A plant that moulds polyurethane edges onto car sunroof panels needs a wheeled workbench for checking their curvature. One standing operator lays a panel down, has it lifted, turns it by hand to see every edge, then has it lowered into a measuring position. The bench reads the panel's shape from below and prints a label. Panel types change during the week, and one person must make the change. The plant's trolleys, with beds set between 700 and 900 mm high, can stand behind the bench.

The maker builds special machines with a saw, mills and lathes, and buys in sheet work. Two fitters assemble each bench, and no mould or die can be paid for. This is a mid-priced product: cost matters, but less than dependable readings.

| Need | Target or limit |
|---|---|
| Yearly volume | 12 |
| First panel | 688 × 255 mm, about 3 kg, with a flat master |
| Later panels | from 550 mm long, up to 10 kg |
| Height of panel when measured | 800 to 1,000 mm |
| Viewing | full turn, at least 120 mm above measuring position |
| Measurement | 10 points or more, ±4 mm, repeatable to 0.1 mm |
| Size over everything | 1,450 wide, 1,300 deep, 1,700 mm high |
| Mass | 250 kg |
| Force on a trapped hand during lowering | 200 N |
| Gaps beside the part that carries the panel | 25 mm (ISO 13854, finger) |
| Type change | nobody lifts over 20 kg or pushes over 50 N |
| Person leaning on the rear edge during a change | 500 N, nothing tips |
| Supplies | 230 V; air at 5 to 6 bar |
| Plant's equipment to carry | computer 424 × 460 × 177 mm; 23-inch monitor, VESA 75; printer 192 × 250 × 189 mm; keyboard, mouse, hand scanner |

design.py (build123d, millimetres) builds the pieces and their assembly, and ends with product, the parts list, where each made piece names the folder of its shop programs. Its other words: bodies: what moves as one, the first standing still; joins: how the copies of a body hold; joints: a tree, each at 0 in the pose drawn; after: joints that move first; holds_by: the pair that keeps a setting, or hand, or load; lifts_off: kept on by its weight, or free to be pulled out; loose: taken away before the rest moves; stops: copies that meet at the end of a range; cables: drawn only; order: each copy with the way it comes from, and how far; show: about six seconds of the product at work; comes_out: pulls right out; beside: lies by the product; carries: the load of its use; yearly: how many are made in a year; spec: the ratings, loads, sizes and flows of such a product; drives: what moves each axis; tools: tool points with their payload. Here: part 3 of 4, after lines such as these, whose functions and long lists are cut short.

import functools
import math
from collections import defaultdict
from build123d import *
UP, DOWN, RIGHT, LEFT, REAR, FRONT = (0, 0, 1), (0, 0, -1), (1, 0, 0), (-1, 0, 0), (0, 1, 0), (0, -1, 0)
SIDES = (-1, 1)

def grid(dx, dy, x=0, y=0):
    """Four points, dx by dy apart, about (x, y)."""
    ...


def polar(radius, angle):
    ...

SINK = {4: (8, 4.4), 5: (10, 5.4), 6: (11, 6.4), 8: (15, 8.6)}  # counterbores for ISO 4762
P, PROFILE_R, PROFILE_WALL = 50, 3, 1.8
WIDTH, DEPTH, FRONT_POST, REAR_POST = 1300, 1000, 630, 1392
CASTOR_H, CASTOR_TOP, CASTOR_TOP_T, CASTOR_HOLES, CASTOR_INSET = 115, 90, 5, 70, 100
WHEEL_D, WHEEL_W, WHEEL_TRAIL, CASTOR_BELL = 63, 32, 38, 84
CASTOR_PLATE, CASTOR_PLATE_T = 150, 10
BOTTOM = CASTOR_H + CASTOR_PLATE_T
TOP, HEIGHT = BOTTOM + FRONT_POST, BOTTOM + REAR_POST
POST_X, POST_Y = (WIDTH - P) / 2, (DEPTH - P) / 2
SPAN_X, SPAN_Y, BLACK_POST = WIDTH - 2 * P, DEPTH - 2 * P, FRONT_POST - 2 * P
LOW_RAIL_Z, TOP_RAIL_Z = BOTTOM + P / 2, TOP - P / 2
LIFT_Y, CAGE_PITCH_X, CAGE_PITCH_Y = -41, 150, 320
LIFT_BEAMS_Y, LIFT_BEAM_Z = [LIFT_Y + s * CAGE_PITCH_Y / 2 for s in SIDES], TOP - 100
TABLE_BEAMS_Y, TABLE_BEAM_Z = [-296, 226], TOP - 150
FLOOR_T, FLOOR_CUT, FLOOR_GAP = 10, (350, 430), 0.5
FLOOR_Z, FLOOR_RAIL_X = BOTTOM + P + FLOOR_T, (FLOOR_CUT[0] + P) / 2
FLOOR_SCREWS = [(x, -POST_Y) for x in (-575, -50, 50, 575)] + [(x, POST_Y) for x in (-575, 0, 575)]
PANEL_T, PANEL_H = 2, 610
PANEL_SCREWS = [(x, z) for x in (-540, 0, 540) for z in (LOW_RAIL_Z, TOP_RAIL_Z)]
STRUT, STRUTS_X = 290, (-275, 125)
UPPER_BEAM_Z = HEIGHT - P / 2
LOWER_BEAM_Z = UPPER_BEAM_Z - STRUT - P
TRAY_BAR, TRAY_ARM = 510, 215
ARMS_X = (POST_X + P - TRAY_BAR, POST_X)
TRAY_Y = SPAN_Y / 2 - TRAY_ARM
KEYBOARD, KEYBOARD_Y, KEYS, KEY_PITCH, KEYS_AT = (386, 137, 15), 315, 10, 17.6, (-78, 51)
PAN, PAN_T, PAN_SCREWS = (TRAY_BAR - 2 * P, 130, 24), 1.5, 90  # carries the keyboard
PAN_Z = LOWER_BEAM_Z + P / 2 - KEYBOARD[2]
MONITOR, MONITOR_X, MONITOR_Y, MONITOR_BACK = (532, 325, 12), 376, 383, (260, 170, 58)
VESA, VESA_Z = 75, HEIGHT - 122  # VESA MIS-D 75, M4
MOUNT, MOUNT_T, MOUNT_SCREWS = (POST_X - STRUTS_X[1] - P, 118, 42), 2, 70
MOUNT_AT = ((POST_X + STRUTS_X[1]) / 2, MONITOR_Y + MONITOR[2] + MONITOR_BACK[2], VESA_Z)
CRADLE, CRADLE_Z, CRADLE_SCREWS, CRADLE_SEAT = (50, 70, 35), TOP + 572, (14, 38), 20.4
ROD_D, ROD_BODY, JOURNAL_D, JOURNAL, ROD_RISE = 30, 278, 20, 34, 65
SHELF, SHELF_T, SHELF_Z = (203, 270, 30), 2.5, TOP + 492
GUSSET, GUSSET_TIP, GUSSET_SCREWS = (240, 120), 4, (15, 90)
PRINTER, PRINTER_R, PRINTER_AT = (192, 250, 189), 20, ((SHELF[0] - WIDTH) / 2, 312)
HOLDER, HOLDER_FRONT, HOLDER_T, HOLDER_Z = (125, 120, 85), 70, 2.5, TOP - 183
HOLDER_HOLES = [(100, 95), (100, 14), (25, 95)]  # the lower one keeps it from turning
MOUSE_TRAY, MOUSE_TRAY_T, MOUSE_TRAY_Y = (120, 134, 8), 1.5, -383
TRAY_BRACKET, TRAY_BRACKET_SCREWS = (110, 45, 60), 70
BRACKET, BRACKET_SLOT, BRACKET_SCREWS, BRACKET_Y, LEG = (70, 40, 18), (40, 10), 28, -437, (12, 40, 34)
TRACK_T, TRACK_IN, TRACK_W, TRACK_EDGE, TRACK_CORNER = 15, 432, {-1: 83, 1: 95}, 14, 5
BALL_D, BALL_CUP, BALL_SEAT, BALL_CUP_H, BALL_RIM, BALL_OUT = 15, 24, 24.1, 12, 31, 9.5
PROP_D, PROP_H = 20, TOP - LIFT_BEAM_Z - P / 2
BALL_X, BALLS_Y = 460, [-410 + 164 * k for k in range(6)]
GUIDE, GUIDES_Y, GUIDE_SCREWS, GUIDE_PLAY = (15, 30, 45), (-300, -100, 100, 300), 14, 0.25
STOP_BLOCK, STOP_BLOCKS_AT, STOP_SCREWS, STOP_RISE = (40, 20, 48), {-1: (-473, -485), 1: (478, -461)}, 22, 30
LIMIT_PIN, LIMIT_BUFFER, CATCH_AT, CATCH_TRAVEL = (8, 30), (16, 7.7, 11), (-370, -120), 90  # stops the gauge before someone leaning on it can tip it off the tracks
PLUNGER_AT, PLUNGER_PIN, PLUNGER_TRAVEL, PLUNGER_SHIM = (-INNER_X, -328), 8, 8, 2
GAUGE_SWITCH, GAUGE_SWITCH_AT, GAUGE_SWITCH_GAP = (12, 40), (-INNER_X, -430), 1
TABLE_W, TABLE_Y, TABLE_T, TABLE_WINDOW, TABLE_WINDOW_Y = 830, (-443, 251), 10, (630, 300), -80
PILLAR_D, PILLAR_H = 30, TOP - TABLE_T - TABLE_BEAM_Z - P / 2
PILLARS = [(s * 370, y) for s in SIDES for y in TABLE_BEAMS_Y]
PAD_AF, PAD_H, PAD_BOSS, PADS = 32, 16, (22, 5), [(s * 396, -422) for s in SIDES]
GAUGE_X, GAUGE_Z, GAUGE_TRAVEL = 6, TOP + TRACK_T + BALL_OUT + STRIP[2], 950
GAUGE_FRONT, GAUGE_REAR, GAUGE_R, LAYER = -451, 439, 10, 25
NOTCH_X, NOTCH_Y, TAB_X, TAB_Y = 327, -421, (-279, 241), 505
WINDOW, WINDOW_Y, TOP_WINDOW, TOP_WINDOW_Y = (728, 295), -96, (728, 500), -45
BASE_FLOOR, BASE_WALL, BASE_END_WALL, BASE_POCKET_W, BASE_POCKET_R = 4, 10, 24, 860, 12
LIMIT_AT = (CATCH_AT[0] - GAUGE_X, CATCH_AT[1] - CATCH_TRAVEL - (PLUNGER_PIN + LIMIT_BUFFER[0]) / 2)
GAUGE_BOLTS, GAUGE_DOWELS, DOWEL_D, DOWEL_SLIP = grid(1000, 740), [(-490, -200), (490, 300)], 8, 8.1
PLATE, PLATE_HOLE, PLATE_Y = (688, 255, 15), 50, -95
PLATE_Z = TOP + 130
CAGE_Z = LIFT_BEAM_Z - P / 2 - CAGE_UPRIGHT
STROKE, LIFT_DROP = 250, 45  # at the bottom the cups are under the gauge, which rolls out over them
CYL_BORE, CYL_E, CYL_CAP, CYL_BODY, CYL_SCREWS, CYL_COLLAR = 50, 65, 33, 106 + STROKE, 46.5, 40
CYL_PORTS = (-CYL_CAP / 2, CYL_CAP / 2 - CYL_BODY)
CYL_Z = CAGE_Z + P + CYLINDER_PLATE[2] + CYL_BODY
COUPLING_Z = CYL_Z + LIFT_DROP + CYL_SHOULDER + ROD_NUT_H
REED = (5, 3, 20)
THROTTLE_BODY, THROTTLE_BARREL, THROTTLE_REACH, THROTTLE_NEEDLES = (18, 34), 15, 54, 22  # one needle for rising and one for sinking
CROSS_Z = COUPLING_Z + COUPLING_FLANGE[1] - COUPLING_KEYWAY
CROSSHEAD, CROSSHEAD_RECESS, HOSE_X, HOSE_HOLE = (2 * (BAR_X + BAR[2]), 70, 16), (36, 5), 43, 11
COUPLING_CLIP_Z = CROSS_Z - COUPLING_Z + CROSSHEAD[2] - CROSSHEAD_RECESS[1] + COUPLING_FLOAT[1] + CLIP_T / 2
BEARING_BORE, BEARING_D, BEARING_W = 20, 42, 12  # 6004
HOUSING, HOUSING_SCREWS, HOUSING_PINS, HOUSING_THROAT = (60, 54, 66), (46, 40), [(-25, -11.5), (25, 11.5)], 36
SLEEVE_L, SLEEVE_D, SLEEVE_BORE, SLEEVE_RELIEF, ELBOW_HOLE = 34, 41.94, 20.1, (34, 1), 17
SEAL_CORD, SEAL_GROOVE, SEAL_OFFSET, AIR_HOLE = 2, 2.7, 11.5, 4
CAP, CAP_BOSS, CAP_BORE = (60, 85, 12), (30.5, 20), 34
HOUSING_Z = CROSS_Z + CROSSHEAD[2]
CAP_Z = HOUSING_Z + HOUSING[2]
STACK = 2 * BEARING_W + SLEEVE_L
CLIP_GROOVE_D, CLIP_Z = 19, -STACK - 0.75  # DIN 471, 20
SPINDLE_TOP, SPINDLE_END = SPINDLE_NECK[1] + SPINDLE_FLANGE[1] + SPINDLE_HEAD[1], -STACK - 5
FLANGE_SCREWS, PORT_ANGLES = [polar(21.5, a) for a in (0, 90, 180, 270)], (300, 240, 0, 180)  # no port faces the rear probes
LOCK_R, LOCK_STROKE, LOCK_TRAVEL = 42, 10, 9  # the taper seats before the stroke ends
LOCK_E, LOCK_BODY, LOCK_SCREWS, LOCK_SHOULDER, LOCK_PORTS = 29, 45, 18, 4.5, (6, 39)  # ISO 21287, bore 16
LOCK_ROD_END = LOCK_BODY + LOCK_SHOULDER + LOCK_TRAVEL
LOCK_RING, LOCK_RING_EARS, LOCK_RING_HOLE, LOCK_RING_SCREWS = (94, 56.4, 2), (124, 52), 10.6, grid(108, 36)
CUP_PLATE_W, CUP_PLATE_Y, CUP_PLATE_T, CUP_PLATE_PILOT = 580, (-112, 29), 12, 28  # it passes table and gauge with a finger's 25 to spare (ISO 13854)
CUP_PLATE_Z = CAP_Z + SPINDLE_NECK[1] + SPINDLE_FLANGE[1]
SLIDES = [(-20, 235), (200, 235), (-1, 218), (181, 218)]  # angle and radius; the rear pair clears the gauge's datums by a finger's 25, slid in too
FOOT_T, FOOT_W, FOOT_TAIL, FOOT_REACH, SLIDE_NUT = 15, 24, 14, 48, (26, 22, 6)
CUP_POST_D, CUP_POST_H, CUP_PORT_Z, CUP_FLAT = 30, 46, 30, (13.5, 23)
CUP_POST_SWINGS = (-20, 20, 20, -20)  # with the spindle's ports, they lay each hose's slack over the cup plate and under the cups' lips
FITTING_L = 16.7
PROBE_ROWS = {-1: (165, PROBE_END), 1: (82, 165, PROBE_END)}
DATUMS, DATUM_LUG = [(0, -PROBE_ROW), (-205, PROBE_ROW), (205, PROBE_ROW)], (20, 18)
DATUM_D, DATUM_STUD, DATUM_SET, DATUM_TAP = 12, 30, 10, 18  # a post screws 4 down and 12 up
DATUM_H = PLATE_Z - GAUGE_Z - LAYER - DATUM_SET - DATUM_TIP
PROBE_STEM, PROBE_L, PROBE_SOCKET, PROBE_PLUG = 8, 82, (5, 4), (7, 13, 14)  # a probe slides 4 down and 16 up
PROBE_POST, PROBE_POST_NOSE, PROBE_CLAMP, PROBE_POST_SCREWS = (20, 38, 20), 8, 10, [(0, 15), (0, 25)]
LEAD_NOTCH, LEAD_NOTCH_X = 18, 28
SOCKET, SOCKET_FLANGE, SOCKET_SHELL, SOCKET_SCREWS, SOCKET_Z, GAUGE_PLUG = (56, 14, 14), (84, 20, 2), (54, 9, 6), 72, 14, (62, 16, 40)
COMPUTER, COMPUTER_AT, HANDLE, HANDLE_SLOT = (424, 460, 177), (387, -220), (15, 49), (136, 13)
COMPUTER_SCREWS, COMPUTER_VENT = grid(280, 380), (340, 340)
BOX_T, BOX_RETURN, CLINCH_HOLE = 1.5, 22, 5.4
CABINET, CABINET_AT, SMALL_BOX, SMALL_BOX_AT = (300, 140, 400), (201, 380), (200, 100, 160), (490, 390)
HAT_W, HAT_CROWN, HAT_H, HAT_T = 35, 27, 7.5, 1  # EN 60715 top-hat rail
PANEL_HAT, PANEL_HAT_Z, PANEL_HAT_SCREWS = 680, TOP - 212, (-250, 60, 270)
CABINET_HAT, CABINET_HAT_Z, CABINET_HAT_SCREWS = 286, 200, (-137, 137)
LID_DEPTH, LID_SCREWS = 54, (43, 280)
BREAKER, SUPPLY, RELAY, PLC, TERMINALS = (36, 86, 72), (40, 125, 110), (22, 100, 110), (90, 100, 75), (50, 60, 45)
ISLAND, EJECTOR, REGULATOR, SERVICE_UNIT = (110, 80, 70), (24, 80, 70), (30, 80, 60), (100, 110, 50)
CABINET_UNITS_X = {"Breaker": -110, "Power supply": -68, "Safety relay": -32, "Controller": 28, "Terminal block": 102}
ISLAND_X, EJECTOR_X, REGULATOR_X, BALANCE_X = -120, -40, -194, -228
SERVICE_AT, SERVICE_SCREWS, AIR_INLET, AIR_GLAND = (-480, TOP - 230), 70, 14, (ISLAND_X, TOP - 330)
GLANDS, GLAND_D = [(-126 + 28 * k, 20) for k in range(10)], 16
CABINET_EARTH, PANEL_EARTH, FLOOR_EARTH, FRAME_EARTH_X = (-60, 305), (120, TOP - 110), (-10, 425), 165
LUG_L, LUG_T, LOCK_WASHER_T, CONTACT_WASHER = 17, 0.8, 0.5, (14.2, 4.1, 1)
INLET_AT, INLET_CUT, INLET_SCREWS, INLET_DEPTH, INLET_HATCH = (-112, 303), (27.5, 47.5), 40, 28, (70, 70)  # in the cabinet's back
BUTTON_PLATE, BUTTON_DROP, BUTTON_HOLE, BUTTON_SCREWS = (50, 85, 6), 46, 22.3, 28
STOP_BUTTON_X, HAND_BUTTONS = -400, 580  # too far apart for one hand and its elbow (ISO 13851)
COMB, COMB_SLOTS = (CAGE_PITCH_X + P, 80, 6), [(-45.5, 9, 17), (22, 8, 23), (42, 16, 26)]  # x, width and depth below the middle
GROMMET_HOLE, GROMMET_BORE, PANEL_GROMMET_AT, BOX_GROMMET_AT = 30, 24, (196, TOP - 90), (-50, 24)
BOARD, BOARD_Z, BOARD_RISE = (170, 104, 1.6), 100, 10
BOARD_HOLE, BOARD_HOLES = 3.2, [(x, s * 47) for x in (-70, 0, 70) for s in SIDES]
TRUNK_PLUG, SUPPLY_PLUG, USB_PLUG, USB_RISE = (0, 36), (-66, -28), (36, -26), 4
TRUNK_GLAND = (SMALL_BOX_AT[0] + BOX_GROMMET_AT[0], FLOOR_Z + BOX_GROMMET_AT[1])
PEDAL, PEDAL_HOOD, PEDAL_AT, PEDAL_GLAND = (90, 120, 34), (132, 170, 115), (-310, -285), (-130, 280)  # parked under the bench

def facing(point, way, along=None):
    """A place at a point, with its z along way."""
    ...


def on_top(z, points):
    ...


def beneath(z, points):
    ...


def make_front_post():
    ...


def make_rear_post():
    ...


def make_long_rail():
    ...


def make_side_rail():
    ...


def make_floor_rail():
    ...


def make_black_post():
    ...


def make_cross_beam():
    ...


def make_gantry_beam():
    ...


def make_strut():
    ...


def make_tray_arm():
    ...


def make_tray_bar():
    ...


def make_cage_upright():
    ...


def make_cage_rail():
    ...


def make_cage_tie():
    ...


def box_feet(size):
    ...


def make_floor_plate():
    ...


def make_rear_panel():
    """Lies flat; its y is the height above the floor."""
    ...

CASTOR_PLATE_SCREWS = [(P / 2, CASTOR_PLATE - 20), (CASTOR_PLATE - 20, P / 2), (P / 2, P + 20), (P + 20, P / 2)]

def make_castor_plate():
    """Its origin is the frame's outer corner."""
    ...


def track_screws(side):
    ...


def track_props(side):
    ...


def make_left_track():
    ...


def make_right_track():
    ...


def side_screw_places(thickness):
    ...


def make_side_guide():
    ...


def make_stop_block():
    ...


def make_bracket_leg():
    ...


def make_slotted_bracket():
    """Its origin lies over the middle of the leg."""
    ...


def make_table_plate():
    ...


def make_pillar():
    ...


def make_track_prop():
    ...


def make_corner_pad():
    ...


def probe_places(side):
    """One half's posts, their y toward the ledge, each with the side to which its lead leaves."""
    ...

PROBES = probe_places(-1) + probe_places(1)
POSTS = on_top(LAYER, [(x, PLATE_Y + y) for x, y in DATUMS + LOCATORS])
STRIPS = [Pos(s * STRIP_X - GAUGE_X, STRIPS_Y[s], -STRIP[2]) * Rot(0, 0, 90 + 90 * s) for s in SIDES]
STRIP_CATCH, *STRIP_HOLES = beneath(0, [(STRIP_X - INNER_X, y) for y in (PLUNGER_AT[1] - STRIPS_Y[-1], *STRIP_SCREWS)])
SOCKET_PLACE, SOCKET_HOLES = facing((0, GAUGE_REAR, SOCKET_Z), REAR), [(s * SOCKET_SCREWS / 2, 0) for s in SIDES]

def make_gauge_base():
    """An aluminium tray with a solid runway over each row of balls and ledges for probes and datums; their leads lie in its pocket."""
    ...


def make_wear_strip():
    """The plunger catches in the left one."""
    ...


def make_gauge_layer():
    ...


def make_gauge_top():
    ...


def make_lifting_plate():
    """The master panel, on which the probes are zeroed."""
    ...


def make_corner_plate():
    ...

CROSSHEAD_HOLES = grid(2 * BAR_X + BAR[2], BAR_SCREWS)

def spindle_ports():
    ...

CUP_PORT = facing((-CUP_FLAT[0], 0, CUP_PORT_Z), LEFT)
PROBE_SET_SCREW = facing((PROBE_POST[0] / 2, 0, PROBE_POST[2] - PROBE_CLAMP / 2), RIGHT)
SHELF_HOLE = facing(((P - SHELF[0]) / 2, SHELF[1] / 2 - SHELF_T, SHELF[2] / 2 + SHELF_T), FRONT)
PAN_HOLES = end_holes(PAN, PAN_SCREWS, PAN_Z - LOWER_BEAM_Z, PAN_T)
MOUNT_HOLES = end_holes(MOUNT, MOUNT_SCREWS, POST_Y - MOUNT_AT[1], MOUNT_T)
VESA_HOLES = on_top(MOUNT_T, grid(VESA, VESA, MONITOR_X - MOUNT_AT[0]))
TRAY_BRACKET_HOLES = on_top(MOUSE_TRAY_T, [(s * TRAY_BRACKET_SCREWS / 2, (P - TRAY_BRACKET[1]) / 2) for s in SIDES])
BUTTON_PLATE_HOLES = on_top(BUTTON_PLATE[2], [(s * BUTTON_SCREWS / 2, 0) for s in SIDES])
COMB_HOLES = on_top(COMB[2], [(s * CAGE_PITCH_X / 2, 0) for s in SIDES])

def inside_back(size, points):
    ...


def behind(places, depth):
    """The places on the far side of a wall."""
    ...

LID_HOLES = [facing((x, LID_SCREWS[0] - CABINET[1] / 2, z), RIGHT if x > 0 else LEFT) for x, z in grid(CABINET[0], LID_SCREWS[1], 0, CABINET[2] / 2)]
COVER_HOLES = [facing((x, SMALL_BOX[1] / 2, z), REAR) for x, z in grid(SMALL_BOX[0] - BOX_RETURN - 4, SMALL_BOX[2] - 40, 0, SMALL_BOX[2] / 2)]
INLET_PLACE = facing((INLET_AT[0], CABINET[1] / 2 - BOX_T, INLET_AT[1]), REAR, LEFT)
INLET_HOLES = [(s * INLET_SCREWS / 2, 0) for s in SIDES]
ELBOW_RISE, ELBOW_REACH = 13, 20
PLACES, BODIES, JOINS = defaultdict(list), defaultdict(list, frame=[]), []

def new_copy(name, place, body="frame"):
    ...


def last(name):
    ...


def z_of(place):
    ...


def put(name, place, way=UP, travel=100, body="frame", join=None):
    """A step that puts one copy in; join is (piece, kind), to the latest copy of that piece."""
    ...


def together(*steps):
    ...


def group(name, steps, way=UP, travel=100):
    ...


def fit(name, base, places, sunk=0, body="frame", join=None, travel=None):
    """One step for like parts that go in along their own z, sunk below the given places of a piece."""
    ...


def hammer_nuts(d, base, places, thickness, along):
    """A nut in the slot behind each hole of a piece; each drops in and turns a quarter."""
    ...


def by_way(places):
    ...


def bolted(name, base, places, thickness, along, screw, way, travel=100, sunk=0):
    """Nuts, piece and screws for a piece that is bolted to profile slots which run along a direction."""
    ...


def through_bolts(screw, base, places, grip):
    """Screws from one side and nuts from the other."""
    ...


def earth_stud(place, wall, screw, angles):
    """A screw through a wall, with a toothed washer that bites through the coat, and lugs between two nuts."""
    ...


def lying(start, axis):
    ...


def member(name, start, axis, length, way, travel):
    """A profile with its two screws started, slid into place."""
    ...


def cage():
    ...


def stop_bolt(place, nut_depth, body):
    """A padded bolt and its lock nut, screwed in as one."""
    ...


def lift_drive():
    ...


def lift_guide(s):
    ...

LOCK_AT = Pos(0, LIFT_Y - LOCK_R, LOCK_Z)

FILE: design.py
def lift_head():
    """Bearing housing, spindle and lock on the crosshead."""
    housing, cap, cross, coupling = (Pos(0, LIFT_Y, z) for z in (HOUSING_Z, CAP_Z, CROSS_Z, COUPLING_Z))
    seals = [cap * Pos(0, 0, -STACK / 2 + s * SEAL_OFFSET) for s in SIDES]

    def bearing(z):
        return together(put("Bearing outer ring", cap * Pos(0, 0, z), body="lift"), put("Bearing inner ring", cap * Pos(0, 0, z), body="turntable"))

    steps = [put("Bearing housing", housing, body="lift"), bearing(-STACK)]
    steps += [put("Vacuum sleeve", cap * Pos(0, 0, BEARING_W - STACK), body="lift"), bearing(-BEARING_W)]
    steps += [fit("Housing pin", housing, ends, 8, "lift", ("Bearing housing", "press")) for ends in (on_top(HOUSING[2], HOUSING_PINS), beneath(0, HOUSING_PINS))]
    steps += [put("Lock cap", cap, body="lift"), fit("Cap screw M5x16", cap, on_top(CAP[2], grid(*HOUSING_SCREWS)), SINK[5][1], "lift")]
    lock = [together(put("Lock cylinder", LOCK_AT, body="lift"), put("Lock rod", LOCK_AT, body="lock")),
            put("Lock pin", LOCK_AT * Pos(0, 0, LOCK_ROD_END), body="lock"),
            fit("Push-in fitting", LOCK_AT, [facing((LOCK_E / 2, 0, z), RIGHT) for z in LOCK_PORTS], body="lift"),
            put("Reed switch", LOCK_AT * Pos(0, (REED[1] - LOCK_E) / 2, 27), FRONT, 20, "lift", ("Lock cylinder", "clamp"))]
    steps += [*group("lock", lock, DOWN, 130), fit("Cap screw M4x35", cap, on_top(CAP[2], grid(LOCK_SCREWS, LOCK_SCREWS, 0, -LOCK_R)), SINK[4][1], "lift")]
    spindle = [put("Spindle", cap, body="turntable"), *[put("Spindle seal", at, DOWN, 60, "turntable") for at in reversed(seals)], put("Screw plug", cap * Pos(0, 0, SPINDLE_TOP), body="turntable")]
    steps += [*group("spindle", spindle, UP, 120), put("Circlip", cap * Pos(0, 0, CLIP_Z), DOWN, 30, "turntable", ("Spindle", "snap"))]
    steps.append(fit("Vacuum elbow", cap, [facing((SLEEVE_D / 2, 0, -STACK / 2), RIGHT, DOWN)], body="lift"))
    head = [put("Crosshead", cross, body="lift"), put("Floating coupling", coupling * Rot(0, 0, 90), DOWN, 30, "lift"),
            put("Coupling circlip", coupling * Pos(0, 0, COUPLING_CLIP_Z), UP, 30, "lift", ("Floating coupling", "snap"))]
    return steps + [*group("crosshead", head, DOWN, 30), fit("Cap screw M6x25", cross, beneath(0, grid(*HOUSING_SCREWS)), SINK[6][1], "lift")]


def portal(y, z, way):
    """A cross beam between two black posts."""
    steps = member("Cross beam", (-SPAN_X / 2, y, z), RIGHT, SPAN_X, way, SPAN_X)
    for s in SIDES:
        steps += member("Black post", (s * POST_X, y, BOTTOM + P), UP, BLACK_POST, DOWN, FRONT_POST)
    return steps


def inner_frame():
    """The lift in its cage, hung between the two side frames."""
    steps = cage() + lift_drive() + lift_guide(-1) + lift_guide(1) + group("lift head", lift_head())
    steps.append(fit("Cap screw M8x20", Pos(0, LIFT_Y, CROSS_Z), on_top(CROSSHEAD[2], CROSSHEAD_HOLES), SINK[8][1], "lift"))
    for y in LIFT_BEAMS_Y:
        steps += portal(y, LIFT_BEAM_Z, RIGHT)
    for s in SIDES:
        for z in (LOW_RAIL_Z, TOP_RAIL_Z):
            steps += member("Side rail", (s * POST_X, -SPAN_Y / 2, z), REAR, SPAN_Y, FRONT, DEPTH)
    for y, way, name in zip(TABLE_BEAMS_Y, (FRONT, REAR), ("front portal", "rear portal")):
        steps += group(name, portal(y, TABLE_BEAM_Z, UP), way, 300)
    return steps


def closed_box(size, at, name, contents, screws):
    """A chassis with its clinch nuts, what it holds, and its cover, which toothed washers earth."""
    clinch = f"{name} chassis", "press"
    steps = [put(f"{name} chassis", at), *[fit("Clinch nut", at, like, join=clinch) for like in by_way(on_top(BOX_T, box_feet(size)) + behind(screws, 2 * BOX_T))], *contents(at)]
    for like in by_way(screws):
        steps += [fit("Earth lock washer", at, like), fit("Button screw M4x8", at, like, -LOCK_WASHER_T)]
    return [*group(name.lower(), steps), fit("Cap screw M4x16", at, beneath(-FLOOR_T, box_feet(size)))]


CABINET_PLACE, BOX_PLACE = Pos(*CABINET_AT, FLOOR_Z), Pos(*SMALL_BOX_AT, FLOOR_Z)
CABINET_RAIL = CABINET_PLACE * inside_back(CABINET, [(0, CABINET_HAT_Z)])[0]
BOARD_PLACE = BOX_PLACE * inside_back(SMALL_BOX, [(0, BOARD_Z)])[0] * Pos(0, 0, BOARD_RISE)


def cabinet_contents(at):
    rail = [put("Cabinet rail", CABINET_RAIL)] + [put(name, CABINET_RAIL * Pos(x, 0, 0), RIGHT, CABINET[0], join=("Cabinet rail", "clamp")) for name, x in CABINET_UNITS_X.items()]
    steps = [*group("cabinet rail", rail, FRONT, 150), *through_bolts("Button screw M4x8", CABINET_RAIL, on_top(HAT_T, [(x, 0) for x in CABINET_HAT_SCREWS]), HAT_T + BOX_T)]
    steps += earth_stud(at * inside_back(CABINET, [CABINET_EARTH])[0], BOX_T, "Cap screw M4x16", [90, 0])
    steps += [put("Mains inlet", at * INLET_PLACE, REAR), *through_bolts("Button screw M3x10", at * INLET_PLACE, on_top(3, INLET_HOLES), 3 + BOX_T)]
    steps += [fit("Cable gland", at, on_top(CABINET[2], GLANDS)), fit("Gland nut", at, beneath(CABINET[2] - BOX_T, GLANDS))]
    return steps + [put("Cabinet cover", at * facing((0, -CABINET[1] / 2, CABINET[2] / 2), REAR), FRONT, LID_DEPTH + 2)]


def box_contents(at):
    return [fit("Box grommet", at, inside_back(SMALL_BOX, [BOX_GROMMET_AT])), fit("Standoff", BOARD_PLACE, on_top(-BOARD_RISE, BOARD_HOLES), travel=100),
            fit("Button screw M3x6", BOARD_PLACE, beneath(-BOARD_RISE - BOX_T, BOARD_HOLES)), put("Probe board", BOARD_PLACE, FRONT), fit("Button screw M3x6", BOARD_PLACE, on_top(BOARD[2], BOARD_HOLES)),
            put("Box cover", at, UP, SMALL_BOX[2] + 10)]


def base():
    steps = member("Long rail", (-SPAN_X / 2, -POST_Y, LOW_RAIL_Z), RIGHT, SPAN_X, UP, P)
    for s in SIDES:
        steps += member("Floor rail", (s * FLOOR_RAIL_X, -SPAN_Y / 2, LOW_RAIL_Z), REAR, SPAN_Y, (s, 0, 0), SPAN_X / 2)
    steps += member("Long rail", (-SPAN_X / 2, POST_Y, LOW_RAIL_Z), RIGHT, SPAN_X, RIGHT, WIDTH)
    steps += member("Black post", (0, -POST_Y, BOTTOM + P), UP, BLACK_POST, RIGHT, WIDTH / 2)
    steps += bolted("Floor plate", Pos(0, 0, BOTTOM + P), on_top(FLOOR_T, FLOOR_SCREWS), FLOOR_T, RIGHT, "Button screw M6x20", UP, FRONT_POST)
    steps += [*earth_stud(Pos(*FLOOR_EARTH, FLOOR_Z), FLOOR_T, "Cap screw M4x20", [90]), put("Cable gland", Pos(*PEDAL_GLAND, FLOOR_Z))]
    computer = Pos(*COMPUTER_AT, FLOOR_Z)
    steps += [put("Computer", computer, UP, FRONT_POST), fit("Cap screw M4x16", computer, beneath(-FLOOR_T, COMPUTER_SCREWS))]
    steps += closed_box(CABINET, CABINET_PLACE, "Cabinet", cabinet_contents, LID_HOLES) + closed_box(SMALL_BOX, BOX_PLACE, "Box", box_contents, COVER_HOLES)
    steps += member("Long rail", (-SPAN_X / 2, -POST_Y, TOP_RAIL_Z), RIGHT, SPAN_X, RIGHT, WIDTH)
    steps += [put(name, Pos(s * POST_X, y, BOTTOM), UP, TOP) for name, y in (("Front post", -POST_Y), ("Rear post", POST_Y)) for s in SIDES]
    return steps + member("Long rail", (-SPAN_X / 2, POST_Y, TOP_RAIL_Z), RIGHT, SPAN_X, UP, HEIGHT - TOP + 2 * P)


CORNERS = [(-1, -1), (1, -1), (1, 1), (-1, 1)]
CASTORS_AT = [(sx * (WIDTH / 2 - CASTOR_INSET), sy * (DEPTH / 2 - CASTOR_INSET)) for sx, sy in CORNERS]


def castors():
    steps, holes = [], beneath(0, CASTOR_PLATE_SCREWS)
    for k, ((sx, sy), (x, y)) in enumerate(zip(CORNERS, CASTORS_AT)):
        plate = Pos(sx * WIDTH / 2, sy * DEPTH / 2, CASTOR_H) * Rot(0, 0, 90 * k)
        steps += hammer_nuts(8, plate, holes[0::2], CASTOR_PLATE_T, tuple(Plane(plate).y_dir)) + hammer_nuts(8, plate, holes[1::2], CASTOR_PLATE_T, tuple(Plane(plate).x_dir))
        steps += [put("Castor plate", plate, DOWN), fit("Cap screw M8x20", plate, holes)]
        steps.append(together(put("Castor top", Pos(x, y, 0), DOWN), put("Castor", Pos(x, y, 0), body=f"swivel {k + 1}"),
                              put("Castor wheel", facing((x - WHEEL_TRAIL, y, WHEEL_D / 2), REAR), body=f"wheel {k + 1}")))
        steps.append(fit("Cap screw M8x16", Pos(x, y, 0), beneath(CASTOR_H - CASTOR_TOP_T, grid(CASTOR_HOLES, CASTOR_HOLES))))
    return steps


def table():
    plate, holes = Pos(0, 0, TOP - TABLE_T), on_top(TABLE_T, PILLARS)
    catch = plate * beneath(0, [CATCH_AT])[0]
    top = [put("Table plate", plate), together(put("Catch body", catch, DOWN, 40), put("Catch pin", catch, body="catch"))]
    steps = [*hammer_nuts(8, plate, holes, TABLE_T + PILLAR_H, RIGHT), fit("Pillar", plate, on_top(-PILLAR_H, PILLARS)), *group("table", top, UP, 200), fit("Cap screw M8x140", plate, holes)]
    return steps + [fit("Corner pad", plate, on_top(TABLE_T, PADS)), fit("Cap screw M6x25", plate, on_top(TABLE_T + PAD_H + PAD_BOSS[1], PADS), SINK[6][1])]

def tracks():
    steps, at, plunger = [], Pos(0, 0, TOP), facing((*PLUNGER_AT, TOP - PLUNGER_SHIM), DOWN)
    for s, name, face in ((-1, "Left track", GAUGE_FRONT), (1, "Right track", NOTCH_Y)):
        edge, turn, (x, y) = TRACK_IN + TRACK_W[s], Rot(0, 0, 90 - 90 * s), STOP_BLOCKS_AT[s]
        holes, props = on_top(TRACK_T, track_screws(s)), on_top(TRACK_T, track_props(s))
        bar = [put(name, at), fit("Ball transfer", at, on_top(TRACK_T, [(s * BALL_X, y) for y in BALLS_Y]), join=(name, "glue"))]  # retaining compound
        if s < 0:
            bar += [put("Plunger shim", plunger * Pos(0, 0, -PLUNGER_SHIM), DOWN), together(put("Plunger body", plunger, DOWN), put("Plunger pin", plunger, body="plunger"))]
            bar += [put("Gauge switch", at * Pos(*GAUGE_SWITCH_AT, TRACK_T + BALL_OUT - GAUGE_SWITCH_GAP), DOWN), fit("Switch nut", at, beneath(0, [GAUGE_SWITCH_AT]))]
        steps += [*hammer_nuts(8, at, holes, TRACK_T, RIGHT), *hammer_nuts(8, at, props, TRACK_T + PROP_H, RIGHT), fit("Track prop", at, props, TRACK_T + PROP_H)]
        steps += [*group(name.lower(), bar), fit("Cap screw M8x16", at, holes, SINK[8][1]), fit("Cap screw M8x90", at, props, SINK[8][1])]
        for guide in [at * Pos(s * (edge + GUIDE[0] / 2), y, 0) * turn for y in GUIDES_Y]:
            steps += [put("Side guide", guide), fit("Cap screw M4x20", guide, side_screw_places(GUIDE[0]), SINK[4][1])]
        block = at * Pos(x, y, TRACK_T)
        steps += [put("Stop block", block), fit("Cap screw M5x55", block, on_top(STOP_BLOCK[2], [(k * STOP_SCREWS / 2, 0) for k in SIDES]), SINK[5][1])]
        steps += stop_bolt(facing((x, face, TOP + TRACK_T + STOP_RISE), REAR), face - y - STOP_BLOCK[1] / 2, "frame")
    leg = Pos(-TRACK_IN - TRACK_W[-1] - LEG[0] / 2, BRACKET_Y, TOP) * Rot(0, 0, 180)
    steps += [put("Bracket leg", leg), fit("Cap screw M4x16", leg, side_screw_places(LEG[0]), SINK[4][1]), put("Slotted bracket", leg * Pos(0, 0, LEG[2]))]
    steps.append(fit("Cap screw M4x20", leg, on_top(LEG[2] + BRACKET[2], [(0, s * BRACKET_SCREWS / 2) for s in SIDES]), SINK[4][1]))
    return steps


CUP_PLATE_PLACE = Pos(0, LIFT_Y, CUP_PLATE_Z)
FEET = [CUP_PLATE_PLACE * Rot(0, 0, angle) * Pos(radius, 0, CUP_PLATE_T) for angle, radius in SLIDES]
CUP_POSTS = [foot * Pos(FOOT_REACH, 0, FOOT_T) * Rot(0, 0, swing) for foot, swing in zip(FEET, CUP_POST_SWINGS)]


def turntable():
    t, at = CUP_PLATE_T, CUP_PLATE_PLACE
    steps = [put("Cup plate", at, body="turntable"), put("Lock bush", at * Pos(0, -LOCK_R, 0), body="turntable", join=("Cup plate", "press")),
             put("Lock ring", at * Pos(0, 0, -LOCK_RING[2]), DOWN, 20, "turntable"), fit("Button screw M4x10", at, beneath(-LOCK_RING[2], LOCK_RING_SCREWS), body="turntable")]
    for k, (foot, post) in enumerate(zip(FEET, CUP_POSTS), 1):
        body, cup = f"slide {k}", post * Pos(0, 0, CUP_POST_H)
        slide = [put("Slide foot", foot, body=body), put("Cup post", post, body=body), fit("Cap screw M6x16", foot, beneath(0, [(FOOT_REACH, 0)]), SINK[6][1], body),
                 fit("Push-in fitting", post, [CUP_PORT], body=body), together(put("Cup fitting", cup, body=body), put("Suction cup", cup, body=body))]
        steps += [*group(body, slide), put("Slide nut", foot * Pos(0, 0, -t - SLIDE_NUT[2]), DOWN, 20, body), fit("Cap screw M6x25", foot, on_top(FOOT_T, [(0, 0)]), SINK[6][1], body)]
    steps = [*group("cup plate", steps, UP, 200), fit("Countersunk screw M5x20", at, on_top(t, FLANGE_SCREWS), body="turntable")]
    return steps + [fit("Push-in fitting", Pos(0, LIFT_Y, CAP_Z), [port], body="turntable", travel=10) for port in spindle_ports()]


GAUGE_PLACE = Pos(GAUGE_X, 0, GAUGE_Z)
GAUGE_PLUG_PLACE = GAUGE_PLACE * SOCKET_PLACE * Pos(0, 0, SOCKET_FLANGE[2])


def probe_foot(post):
    return GAUGE_PLACE * post * Pos(0, 0, PLATE_Z - PROBE_L - GAUGE_Z - LAYER)


def probes():
    """Datums, locators, probes and their socket on the gauge base."""
    steps, socket = [], GAUGE_PLACE * SOCKET_PLACE
    for k, seat in enumerate(POSTS):
        at = GAUGE_PLACE * seat
        post = [put("Datum post", at * Pos(0, 0, DATUM_SET), body="gauge"), put("Lock nut M8", at, DOWN, DATUM_STUD, "gauge"),
                put("Datum tip" if k < len(DATUMS) else "Locator tip", at * Pos(0, 0, DATUM_SET + DATUM_H), body="gauge")]
        steps += group(f"post {k + 1}", post)
    for k, (seat, hand) in enumerate(PROBES, 1):
        at = GAUGE_PLACE * seat
        probe = [put("Probe post", at, body="gauge"), put("Probe", probe_foot(seat), body="gauge"), fit("Probe set screw", at, [PROBE_SET_SCREW], 0.01, "gauge")]
        steps += [*group(f"probe {k}", probe), fit("Cap screw M4x30", at, on_top(PROBE_POST[2], PROBE_POST_SCREWS), body="gauge"),
                  put("Probe plug", probe_foot(seat) * Rot(0, 0, 90 - 90 * hand), DOWN, 20, "gauge")]
    return steps + [put("Gauge socket", socket, REAR, 30, "gauge"), fit("Button screw M4x10", socket, on_top(SOCKET_FLANGE[2], SOCKET_HOLES), body="gauge")]


def gauge():
    level = [GAUGE_PLACE * Pos(0, 0, k * LAYER) for k in range(4)]
    limit, steps = level[0] * Pos(*LIMIT_AT, -LIMIT_BUFFER[2]), [put("Gauge base", level[0], body="gauge")]
    for strip in STRIPS:
        steps += [put("Wear strip", level[0] * strip, DOWN, 20, "gauge"), fit("Countersunk screw M5x20", level[0] * strip, STRIP_HOLES, body="gauge")]
    steps += [put("Limit pin", limit, DOWN, 30, "gauge", ("Gauge base", "press")),
              put("Limit buffer", limit, DOWN, 30, "gauge", ("Limit pin", "press")),  # stretched over the pin
              *probes(), fit("Dowel 8x80", level[0], on_top(7, GAUGE_DOWELS), body="gauge", join=("Gauge base", "glue")),
              put("Gauge layer", level[1], body="gauge", join=("Gauge base", "glue")), put("Gauge layer", level[2], body="gauge", join=("Gauge layer", "glue")),
              fit("Washer M8", level[3], on_top(0, GAUGE_BOLTS), body="gauge"), fit("Cap screw M8x60", level[3], on_top(1.6, GAUGE_BOLTS), body="gauge"),
              put("Gauge top", level[3], body="gauge", join=("Gauge layer", "glue"))]
    return [*group("gauge", steps, UP, 150), put("Gauge plug", GAUGE_PLUG_PLACE, REAR, body="plug")]


def gantry():
    steps = member("Gantry beam", (-SPAN_X / 2, POST_Y, LOWER_BEAM_Z), RIGHT, SPAN_X, UP, P)
    for x, way in zip(STRUTS_X, (LEFT, RIGHT)):
        steps += member("Strut", (x, POST_Y, LOWER_BEAM_Z + P / 2), UP, STRUT, way, SPAN_X / 2)
    steps += member("Gantry beam", (-SPAN_X / 2, POST_Y, UPPER_BEAM_Z), RIGHT, SPAN_X, RIGHT, WIDTH)
    steps += member("Tray arm", (ARMS_X[0], TRAY_Y, LOWER_BEAM_Z), REAR, TRAY_ARM, RIGHT, TRAY_BAR)
    steps.append(put("Tray bar", lying((ARMS_X[0] - P / 2, TRAY_Y - P / 2, LOWER_BEAM_Z), RIGHT), RIGHT, TRAY_BAR))
    steps += member("Tray arm", (ARMS_X[1], TRAY_Y, LOWER_BEAM_Z), REAR, TRAY_ARM, RIGHT, 2 * P)
    steps += bolted("Keyboard pan", facing((sum(ARMS_X) / 2, KEYBOARD_Y, PAN_Z), DOWN), PAN_HOLES, PAN_T, REAR, "Button screw M6x12", UP)
    return group("gantry", steps, UP, STRUT + 3 * P)


def fittings():
    steps, middle = [], sum(ARMS_X) / 2
    for x, s in zip(STRUTS_X, (1, -1)):
        at = facing((x + s * P / 2, POST_Y, CRADLE_Z), (s, 0, 0), (0, s, 0))
        steps += bolted("Cradle", at, on_top(CRADLE[2], [(0, y) for y in CRADLE_SCREWS]), CRADLE[2], UP, "Cap screw M8x40", REAR, sunk=SINK[8][1])
    rod = new_copy("Roll rod", facing((sum(STRUTS_X) / 2, POST_Y, CRADLE_Z + ROD_RISE), RIGHT))
    steps.append({"put": [rod], "path": [[0, 0, 30], [0, 100, 0]]})
    JOINS.extend([rod, f"Cradle-{k}", "rests"] for k in (1, 2))
    steps.append(put("Keyboard", Pos(middle, KEYBOARD_Y, PAN_Z), join=("Keyboard pan", "rests")))
    mount = facing(MOUNT_AT, REAR)
    steps += bolted("Monitor mount", mount, MOUNT_HOLES, MOUNT_T, UP, "Button screw M6x12", REAR)
    steps += [put("Monitor", facing((MONITOR_X, MONITOR_Y, VESA_Z), REAR), FRONT), fit("Button screw M4x10", mount, VESA_HOLES)]
    gusset = facing((-SPAN_X / 2, SPAN_Y / 2, SHELF_Z), LEFT, FRONT)
    holes = [facing((SHELF_T, z - GUSSET[1], P / 2), RIGHT) for z in GUSSET_SCREWS]
    pan = Pos((SHELF[0] - WIDTH) / 2, (SPAN_Y - SHELF[1]) / 2, SHELF_Z)
    steps += hammer_nuts(6, pan, [SHELF_HOLE], SHELF_T, UP)
    shelf = [put("Printer shelf", pan), put("Shelf gusset", gusset, DOWN, join=("Printer shelf", "weld"))]
    steps += [*hammer_nuts(6, gusset, holes, SHELF_T, UP), *group("shelf", shelf, FRONT), fit("Button screw M6x12", gusset, holes), fit("Button screw M6x12", pan, [SHELF_HOLE])]
    steps.append(put("Printer", Pos(*PRINTER_AT, SHELF_Z + SHELF_T), join=("Printer shelf", "rests")))
    holder = facing((WIDTH / 2 - HOLDER[0], -DEPTH / 2, HOLDER_Z), FRONT)
    return steps + bolted("Scanner holder", holder, on_top(HOLDER_T, HOLDER_HOLES[:2]), HOLDER_T, UP, "Button screw M6x12", FRONT)


def mouse_tray():
    bracket = facing((SPAN_X / 2, MOUSE_TRAY_Y, TOP - TRAY_BRACKET[1] / 2), LEFT)
    ledge = [put("Mouse tray", Pos((WIDTH - MOUSE_TRAY[0]) / 2, MOUSE_TRAY_Y, TOP)), put("Tray bracket", bracket, DOWN, join=("Mouse tray", "weld"))]
    return [*hammer_nuts(6, bracket, TRAY_BRACKET_HOLES, MOUSE_TRAY_T, REAR), *group("mouse tray", ledge), fit("Button screw M6x12", bracket, TRAY_BRACKET_HOLES, travel=100)]


BUTTONS = [("Stop button", facing((STOP_BUTTON_X, -DEPTH / 2, TOP_RAIL_Z), FRONT))]
BUTTONS += [("Hand button", facing((s * HAND_BUTTONS / 2, BUTTON_PLATE[2] - SPAN_Y / 2, TOP_RAIL_Z), FRONT)) for s in SIDES]


def wiring_points():
    """The stop button stands out before the front rail, which shrouds the two hand buttons; the comb behind the lift; the frame's earth."""
    steps, t, earth = [], BUTTON_PLATE[2], facing((FRAME_EARTH_X, POST_Y, TOP - P), DOWN, LEFT)
    for name, at in BUTTONS:
        holes = BUTTON_PLATE_HOLES if name == "Stop button" else behind(BUTTON_PLATE_HOLES, t)
        button = [put("Button plate", at), fit(name, at, on_top(t, [(0, -BUTTON_DROP)]), travel=60), fit("Stop button ring", at, beneath(0, [(0, -BUTTON_DROP)]), travel=60)]
        steps += [*hammer_nuts(6, at, holes, t, RIGHT), *group(last(name).lower().replace("-", " "), button, DOWN), fit("Button screw M6x16", at, holes)]
    steps += bolted("Cable comb", facing((0, LIFT_BEAMS_Y[1] + P / 2, PANEL_HAT_Z), REAR, LEFT), COMB_HOLES, COMB[2], UP, "Button screw M6x16", REAR, 30)
    steps += [*hammer_nuts(4, earth, [Pos()], 0, RIGHT), put("Earth contact washer", earth, DOWN, 20), put("Earth lug", earth * Pos(0, 0, CONTACT_WASHER[2]), DOWN, 20)]
    return steps + [fit("Button screw M4x10", earth, on_top(CONTACT_WASHER[2] + LUG_T, [(0, 0)]))]


PANEL_PLACE = facing((0, DEPTH / 2 + PANEL_T, 0), FRONT)
PANEL_RAIL = PANEL_PLACE * Pos(0, PANEL_HAT_Z, PANEL_T)
SERVICE_PLACE = PANEL_PLACE * Pos(*SERVICE_AT, 0) * Rot(0, 180, 0)  # outside, by the left corner
VALVES_X = {"Vacuum ejector": EJECTOR_X, "Valve island": ISLAND_X, "Lift regulator": REGULATOR_X, "Balance valve": BALANCE_X}


def rear_panel():
    at, holes = PANEL_PLACE, beneath(0, PANEL_SCREWS)
    steps = [put("Rear panel", at), put("Panel rail", PANEL_RAIL, FRONT), *through_bolts("Button screw M4x8", PANEL_RAIL, on_top(HAT_T, [(x, 0) for x in PANEL_HAT_SCREWS]), HAT_T + PANEL_T)]
    steps += [put(name, PANEL_RAIL * Pos(x, 0, 0), LEFT, PANEL_HAT, join=("Panel rail", "clamp")) for name, x in VALVES_X.items()]
    steps += [put("Service unit", SERVICE_PLACE, REAR), fit("Button screw M4x10", SERVICE_PLACE, beneath(-PANEL_T, [(s * SERVICE_SCREWS / 2, 0) for s in SIDES]))]
    steps += [fit("Cable gland", at, beneath(0, [AIR_GLAND, TRUNK_GLAND])), fit("Gland nut", at, on_top(PANEL_T, [AIR_GLAND, TRUNK_GLAND]))]
    steps += [fit("Panel grommet", at, on_top(PANEL_T, [PANEL_GROMMET_AT])), *earth_stud(at * Pos(*PANEL_EARTH, PANEL_T), PANEL_T, "Cap screw M4x16", [0, -90, 90])]
    return [*hammer_nuts(6, at, holes, PANEL_T, RIGHT), *group("rear panel", steps, REAR), fit("Button screw M6x12", at, holes)]


ORDER = [*base(), *group("inner frame", inner_frame(), UP, HEIGHT), *castors(), *mouse_tray(), *wiring_points(), *table(), *tracks(), *turntable(), *gauge(),
         put("Lifting plate", Pos(GAUGE_X, PLATE_Y, PLATE_Z), body="plate"), *gantry(), *fittings(), *rear_panel(), put("Pedal", Pos(*PEDAL_AT, 0), FRONT, 400)]


# ---------------------------------------------------------------- cables and hoses
# They are tied to the comb and to the profiles; the ties and slot clips are left out

def run(body, d, *corners):
    """Points along straight lengths on one body, each corner rounded to four diameters."""
    points = [Vector(c) for c in corners]
    ways = [(b - a).normalized() for a, b in zip(points, points[1:])]
    through = [[body, points[0], ways[0]]]
    for corner, before, after in zip(points[1:], ways, ways[1:]):
        reach = 4 * d * math.tan(math.radians(before.get_angle(after)) / 2)
        through += [[body, corner - before * reach, before], [body, corner + after * reach, after]]
    return through + [[body, points[-1], ways[-1]]]


def cable(d, finish, *corners):
    return {"d": d, "finish": finish, "through": run("frame", d, *corners)}


UNIT_SIZES = dict(zip(CABINET_UNITS_X, (BREAKER, SUPPLY, RELAY, PLC, TERMINALS)))
LEDGE_Y, GLAND_Y, CABINET_TOP = CABINET_RAIL.position.Y - 22, CABINET_AT[1] + GLANDS[0][1], FLOOR_Z + CABINET[2]
VALVES_Y, LOOP_Z, TRUNK_Z = DEPTH / 2 - HAT_H + 3 - ISLAND[2], CAGE_Z + 190, PANEL_HAT_Z
MAINS, SIGNAL, EARTH, AIR = "black rubber", "grey plastic", "green plastic", "#b9c4cc plastic"


def terminal(name, dx=0, side=1):
    """A terminal on the upper or lower ledge of a unit in the cabinet."""
    return Vector(CABINET_AT[0] + CABINET_UNITS_X[name] + dx, LEDGE_Y, CABINET_RAIL.position.Z + side * UNIT_SIZES[name][1] / 2)


def from_cabinet(name, dx, gland, rise, shift=(0, 0)):
    """From a terminal up through a gland."""
    start, x, y = terminal(name, dx), CABINET_AT[0] + GLANDS[gland][0] + shift[0], GLAND_Y + shift[1]
    return [start, start + (0, 0, 25), (x, y, CABINET_TOP - 35), (x, y, CABINET_TOP + rise)]


def link(finish, a, b, reach):
    """A wire between the lower terminals of two units."""
    start, end = (terminal(*unit, -1) for unit in (a, b))
    z = CABINET_RAIL.position.Z - reach
    return cable(2.5, finish, start, (start.X, start.Y, z), (end.X, end.Y, z), end)


def from_computer(k, y):
    """From the computer's k-th socket along the floor and round the cabinet's left side."""
    x, z, lane = COMPUTER_AT[0] - COMPUTER[0] / 2 + 24 + 6 * k, FLOOR_Z + 14, 230 + 6 * k
    return [(x, COMPUTER_AT[1] + COMPUTER[1] / 2 - 5, z), (x, lane, z), (RISER_X, lane, z), (RISER_X, y, z)]


def up_post(side, k, end):
    """Out through the rear panel, up the rear slot of a post and round to a socket."""
    x, z = PANEL_GROMMET_AT[0] + 4 * side, PANEL_GROMMET_AT[1] - 4 + 8 * k
    back, post, depth = DEPTH / 2 + 32, side * POST_X, DEPTH / 2 - 13.5 + 6.5 * k
    top, low = end[2] - 60 * k, z - 60
    return [(x, back, z), (x + side * 110, back - 22, low), (post, back - 22, low), (post, back - 22, z + 40 + 60 * k), (post, depth, z + 100 + 60 * k),
            (post, depth, top - 110), (post, back - 22, top - 50), (post, back - 22, end[2]), (end[0], back - 22, end[2]), end]


def on_board(pad, rise=0):
    return (BOARD_PLACE * Pos(*pad, BOARD[2] + rise)).position


def into_box(dz, y, plug):
    """From behind the small box through its grommet and round to the board."""
    x, z = TRUNK_GLAND[0], TRUNK_GLAND[1] + dz
    return [(x, y, z), (x, plug.Y - 50, z), plug - (0, 50, 0), plug]


RISER_X = CABINET_AT[0] - CABINET[0] / 2 - 8
MONITOR_SOCKETS = [(MONITOR_X + 100 - 30 * k, MOUNT_AT[1], VESA_Z - 90) for k in (0, 1)]
PRINTER_SOCKETS = [(PRINTER_AT[0] - 22 + 12 * k, PRINTER_AT[1] + PRINTER[1] / 2, SHELF_Z + 45) for k in (0, 1)]


def power_cables():
    live, neutral, ground = [(CABINET_PLACE * INLET_PLACE * Pos(x, y, -INLET_DEPTH)).position for x, y in ((6, 5), (-6, 5), (0, 18))]
    cables = [cable(6, MAINS, *from_computer(0, GLAND_Y), (RISER_X, GLAND_Y, CABINET_TOP + 120), *from_cabinet("Terminal block", -6, 7, 120)[::-1])]
    for side, gland, sockets in ((-1, 6, PRINTER_SOCKETS), (1, 9, MONITOR_SOCKETS)):
        way = up_post(side, 0, sockets[0])
        cables.append(cable(6, MAINS, *from_cabinet("Terminal block", 18 * side, gland, way[0][2] - CABINET_TOP), (way[0][0], GLAND_Y, way[0][2]), *way))
    for k, (tab, mains, low) in enumerate(((live, "brown plastic", "red plastic"), (neutral, "blue plastic", "dark blue plastic"))):
        breaker = terminal("Breaker", 16 * k - 8)
        cables += [cable(2.5, mains, tab, tab - (0, 16, 0), tab - (0, 16, 22), breaker + (0, 0, 15), breaker),
                   link(mains, ("Breaker", 10 - 7 * k), ("Power supply", -10 + 6 * k), 80 + 4 * k), link(mains, ("Breaker", -4 - 8 * k), ("Terminal block", -15 + 8 * k), 92 + 4 * k),
                   link(low, ("Power supply", 8 - 5 * k), ("Safety relay", -7 + 5 * k), 78 + 3 * k), link(low, ("Power supply", 16 - 4 * k), ("Controller", -10 + 8 * k), 85 + 3 * k)]
    # From the relay: the supply of the valve outputs, the pedal's signal and the two-hand signal
    cables += [link("red plastic", ("Safety relay", 8 - 3 * k), ("Controller", -30 + 6 * k), 66 + 4 * k) for k in range(3)]
    cables.append(link(EARTH, ("Power supply", -16), ("Terminal block", -22), 102))
    floor, inlet, box, frame, feed, bond, tie = [(lug * Pos(LUG_L, 0, 2)).position for lug in PLACES["Earth lug"]]
    earth, out = terminal("Terminal block", 12), from_cabinet("Terminal block", 6, 8, feed.Z - CABINET_TOP)
    cables += [cable(2.5, EARTH, ground, ground - (0, 14, 0), ground + (0, -14, 30), (inlet.X, inlet.Y, ground.Z + 30), inlet),
               cable(2.5, EARTH, box, (earth.X, box.Y, box.Z), (earth.X, box.Y, earth.Z)),
               cable(4, EARTH, *out, (out[-1][0], feed.Y, feed.Z), feed),
               cable(2.5, EARTH, tie, tie + (0, 0, 12), (tie.X, frame.Y, frame.Z), frame),
               cable(2.5, EARTH, bond, bond - (0, 0, 15), bond - (0, 6, 35), (floor.X + 60, bond.Y - 6, TRUNK_Z), (floor.X + 60, bond.Y - 6, floor.Z + 80), (floor.X, bond.Y - 6, floor.Z), floor)]
    feed, x, y = from_cabinet("Power supply", -10, 0, 50), CABINET_AT[0] - 40, DEPTH / 2 - 16
    return cables + [cable(4, SIGNAL, *feed, (x, y, feed[-1][2]), (x, y, TRUNK_GLAND[1] + 8), *into_box(8, y, on_board(SUPPLY_PLUG)))]


def to_cabinet(side, k, y, way):
    """From the front over the cross beams, in the k-th lane outside the pillars, and down through a gland."""
    x, (gland, _, z) = side * (PILLARS[-1][0] + PILLAR_D + 4 * k), way[-1]
    return [(x, y, z), (x, 310 + 4 * k, z), (gland, 310 + 4 * k, z), *way[::-1]]


def signal_cables():
    cables, pedal = [], from_cabinet("Safety relay", 7, 4, 80)
    for k, ((name, at), depth) in enumerate(zip(BUTTONS, (47, 52, 52))):
        contacts = (at * Pos(0, -BUTTON_DROP, BUTTON_PLATE[2] - depth)).position
        way = to_cabinet(math.copysign(1, contacts.X), k, contacts.Y + 30, from_cabinet("Safety relay", 4 * k - 8, 1, contacts.Z - CABINET_TOP, polar(2.1, 120 * k)))
        cables.append(cable(3.5, SIGNAL, contacts, *([contacts + (0, 30, 0), *way] if k else way[1:])))
    # The pedal's lead lies in a bight, long enough to stand it half a metre before the bench
    (x, y), z = PEDAL_AT, 10
    bight = [(x, y + PEDAL_HOOD[1] / 2, z), (x, 380, z), (x + 60, 380, z), (x + 60, -100, z), (x + 120, -100, z), (x + 120, PEDAL_GLAND[1], z), (*PEDAL_GLAND, z)]
    cables += [cable(6, MAINS, *bight, (*PEDAL_GLAND, FLOOR_Z), (*PEDAL_GLAND, pedal[-1][2]), (pedal[-1][0], PEDAL_GLAND[1], pedal[-1][2]), *pedal[::-1]),
               cable(5, SIGNAL, *from_computer(1, GLAND_Y - 60), (RISER_X, GLAND_Y - 60, CABINET_TOP + 56), *from_cabinet("Controller", 35, 5, 56)[::-1])]
    for k, x in enumerate((ISLAND_X, EJECTOR_X)):
        way = from_cabinet("Controller", -38 + 8 * k, 2, 88 + 8 * k, (4 * k - 2, 0))
        cables.append(cable(3.8, MAINS, *way, (x, GLAND_Y, way[-1][2]), (x, POST_Y, way[-1][2] - 30), (x, POST_Y, TRUNK_Z + ISLAND[1] / 2)))
    for k, (side, sockets) in enumerate(((-1, PRINTER_SOCKETS), (1, MONITOR_SOCKETS))):
        way, y = up_post(side, 1, sockets[1]), GLAND_Y + 22 + 8 * k
        cables.append(cable(5, SIGNAL, *from_computer(2 + k, y), (RISER_X, y, way[0][2]), (way[0][0], y, way[0][2]), *way))
    usb = on_board(USB_PLUG, USB_RISE)  # the socket faces right, with room for the plug and its lead's bend
    return cables + [cable(4, SIGNAL, *from_computer(4, POST_Y), *into_box(-8, POST_Y, usb + (54, 0, 0)), usb)]


def probe_leads():
    """Three screened cores each, through the gauge base's pocket to its socket; the trunk hangs slack behind the bench."""
    leads, (d, height, reach) = [], PROBE_PLUG
    for side in SIDES:
        for k, (post, hand) in enumerate(probe_places(side)):
            start, notch = [(probe_foot(post) * Pos(hand * x, 0, d / 2 - height)).position for x in (reach, LEAD_NOTCH_X + 1)]
            lane, pin, z = GAUGE_X + side * (BASE_POCKET_W / 2 - 12 - 4 * k), GAUGE_X + side * (22 - 4 * k), start.Z
            front, rear = [WINDOW_Y + s * (WINDOW[1] / 2 + 50 - 4 * k) for s in SIDES]
            if k < len(PROBE_ROWS[-1]):
                way = [(notch.X, front), (lane, front), (lane, rear)]
            else:
                way = [(lane, notch.Y), (lane, rear)] if k == len(PROBE_ROWS[-1]) else [(notch.X, rear)]
            way += [(pin, rear), (pin, GAUGE_REAR - SOCKET[2])]
            leads.append({"d": 3.5, "finish": SIGNAL, "through": run("gauge", 3.5, start, notch, *[(x, y, z) for x, y in way])})
    plug, y, low = (GAUGE_PLUG_PLACE * Pos(0, 0, GAUGE_PLUG[2])).position, DEPTH / 2 + 70, BOTTOM - 25
    fixed = run("frame", 7.5, (plug.X, y, low + 300), (plug.X, y, low), (TRUNK_GLAND[0], y, low), *into_box(0, y, on_board(TRUNK_PLUG)))
    return leads + [{"d": 7.5, "finish": SIGNAL, "through": run("plug", 7.5, plug, (plug.X, y, plug.Z), (plug.X, y, plug.Z - 60)) + fixed}]


def hanging(d, finish, on_lift, y, *fixed):
    """From the lift down into a loop that takes up the stroke, and up again at y."""
    x, start = on_lift[-1][:2]
    return {"d": d, "finish": finish, "through": run("lift", d, *on_lift) + run("frame", d, (x, start, LOOP_Z + 40), (x, start, LOOP_Z), (x, y, LOOP_Z), (x, y, fixed[0][2]), *fixed)}


def to_valve(x, port, z):
    """Out between the cage's rear uprights to a port of the valves."""
    return [(x, 190, TRUNK_Z + z), (port, 340, TRUNK_Z + z), (port, VALVES_Y, TRUNK_Z + z)]


def hoses():
    supply, under = (SERVICE_PLACE * Pos(-SERVICE_UNIT[0] / 2, 0, SERVICE_UNIT[2] / 2)).position, TRUNK_Z - ISLAND[1] / 2
    drop, y, z = supply.X + 50, DEPTH / 2 + 64, AIR_GLAND[1]
    lines = [cable(8, AIR, supply, (drop, supply.Y, supply.Z), (drop, y, z), (ISLAND_X, y, z), (ISLAND_X, POST_Y - 15, z), (ISLAND_X, POST_Y - 15, under))]
    for port, x, edge, y in ((25, EJECTOR_X, -1, POST_Y), (-20, REGULATOR_X, -1, POST_Y), (-20, REGULATOR_X, 1, POST_Y), (-40, BALANCE_X, 1, POST_Y + 10)):
        lines.append(cable(6, AIR, *[(at, y, TRUNK_Z + edge * (ISLAND[1] / 2 + out)) for at, out in ((ISLAND_X + port, 0), (ISLAND_X + port, 32), (x, 32), (x, 0))]))
    x, z = -CYL_E / 2 - ELBOW_RISE, CYL_Z + CYL_PORTS[1]
    lines += [cable(8, AIR, (x, LIFT_Y + THROTTLE_REACH, z), (x, 60, z), (x, 60, TRUNK_Z - 12), *to_valve(x, ISLAND_X - 25, -12)),
              hanging(6, AIR, [(HOSE_X, LIFT_Y, CAP_Z - STACK / 2 - ELBOW_REACH), (HOSE_X, LIFT_Y, CROSS_Z - 20)], 40, *to_valve(HOSE_X, EJECTOR_X, 0))]
    for k, z in enumerate(LOCK_PORTS):
        port = (LOCK_AT * Pos(LOCK_E / 2 + FITTING_L, 0, z)).position
        x, y = port.X + 17 + 5 * k, port.Y
        lines.append(hanging(4, AIR, [port, (x, y, port.Z), (x, y, CROSS_Z), (HOSE_X - 6, y + 5 - 10 * k, CROSS_Z - 35), (HOSE_X - 6, y + 5 - 10 * k, CROSS_Z - 50)], 50 + 6 * k, *to_valve(HOSE_X - 6, ISLAND_X + 25, 8 - 20 * k)))
    for k, (port, post) in enumerate(zip(spindle_ports(), CUP_POSTS)):
        a, b = Pos(0, LIFT_Y, CAP_Z) * port * Pos(0, 0, FITTING_L), post * CUP_PORT * Pos(0, 0, FITTING_L)
        lines.append({"d": 4, "finish": AIR, "through": [["turntable", a.position, z_of(a)], [f"slide {k + 1}", b.position, -Plane(b).z_dir]]})
    return lines


def sensor_leads():
    ways = [from_cabinet("Controller", -18 + 8 * k, 3, 42 + 3 * k, polar(2, 90 * k))[::-1] for k in range(3)]
    tails = [[(x, 280, TRUNK_Z - 20), (x, 280, way[0][2]), *way] for x, way in zip((20, 24, HOSE_X + 5), ways)]
    leads, y = [], LIFT_Y + CYL_BORE / 2 + 5
    for k, tail in enumerate(tails[:2]):
        z = CYL_Z + CYL_CAP - CYL_BODY + 26 + k * STROKE
        leads.append(cable(2.4, MAINS, (0, y, z), (0, y + 15, z), (tail[0][0], 60, z), (tail[0][0], 60, tail[0][2]), *tail))
    home, way = (PLACES["Gauge switch"][0] * Pos(0, 0, -GAUGE_SWITCH[1])).position, from_cabinet("Controller", 8, 3, 104, polar(2, 270))
    leads.append(cable(2.4, MAINS, home, (home.X, home.Y, way[-1][2]), *to_cabinet(-1, 3, home.Y, way)))
    switch = (LOCK_AT * Pos(0, -LOCK_E / 2, 21)).position
    return leads + [hanging(2.4, MAINS, [switch, switch - (0, 11, 0), (0, switch.Y - 11, CROSS_Z), (HOSE_X + 5, switch.Y, CROSS_Z - 35), (HOSE_X + 5, switch.Y, CROSS_Z - 50)], 64, *tails[2])]


CABLES = power_cables() + signal_cables() + probe_leads() + sensor_leads() + hoses()


def placed(name, piece):
    return [place * piece for place in PLACES[name]]


if __name__ == "__main__":
    assembly = Compound(children=[
        *placed("Front post", make_front_post()),  # Front post
        *placed("Rear post", make_rear_post()),  # Rear post
        *placed("Long rail", make_long_rail()),  # Long rail
        *placed("Side rail", make_side_rail()),  # Side rail
        *placed("Floor rail", make_floor_rail()),  # Floor rail
        *placed("Black post", make_black_post()),  # Black post
        *placed("Cross beam", make_cross_beam()),  # Cross beam

        *placed("Gantry beam", make_gantry_beam()),  # Gantry beam
        *placed("Strut", make_strut()),  # Strut
        *placed("Tray arm", make_tray_arm()),  # Tray arm
        *placed("Tray bar", make_tray_bar()),  # Tray bar
        *placed("Cage upright", make_cage_upright()),  # Cage upright
        *placed("Cage rail", make_cage_rail()),  # Cage rail
        *placed("Cage tie", make_cage_tie()),  # Cage tie
        *placed("Floor plate", make_floor_plate()),  # Floor plate
        *placed("Rear panel", make_rear_panel()),  # Rear panel
        *placed("Castor plate", make_castor_plate()),  # Castor plate
        *placed("Left track", make_left_track()),  # Left track
        *placed("Right track", make_right_track()),  # Right track
        *placed("Side guide", make_side_guide()),  # Side guide
        *placed("Stop block", make_stop_block()),  # Stop block
        *placed("Bracket leg", make_bracket_leg()),  # Bracket leg
        *placed("Slotted bracket", make_slotted_bracket()),  # Slotted bracket
        *placed("Table plate", make_table_plate()),  # Table plate
        *placed("Pillar", make_pillar()),  # Pillar
        *placed("Track prop", make_track_prop()),  # Track prop
        *placed("Corner pad", make_corner_pad()),  # Corner pad
        *placed("Gauge base", make_gauge_base()),  # Gauge base
        *placed("Wear strip", make_wear_strip()),  # Wear strip
        *placed("Gauge layer", make_gauge_layer()),  # Gauge layer
        *placed("Gauge top", make_gauge_top()),  # Gauge top
        *placed("Lifting plate", make_lifting_plate()),  # Lifting plate
        *placed("Corner plate", make_corner_plate()),  # Corner plate
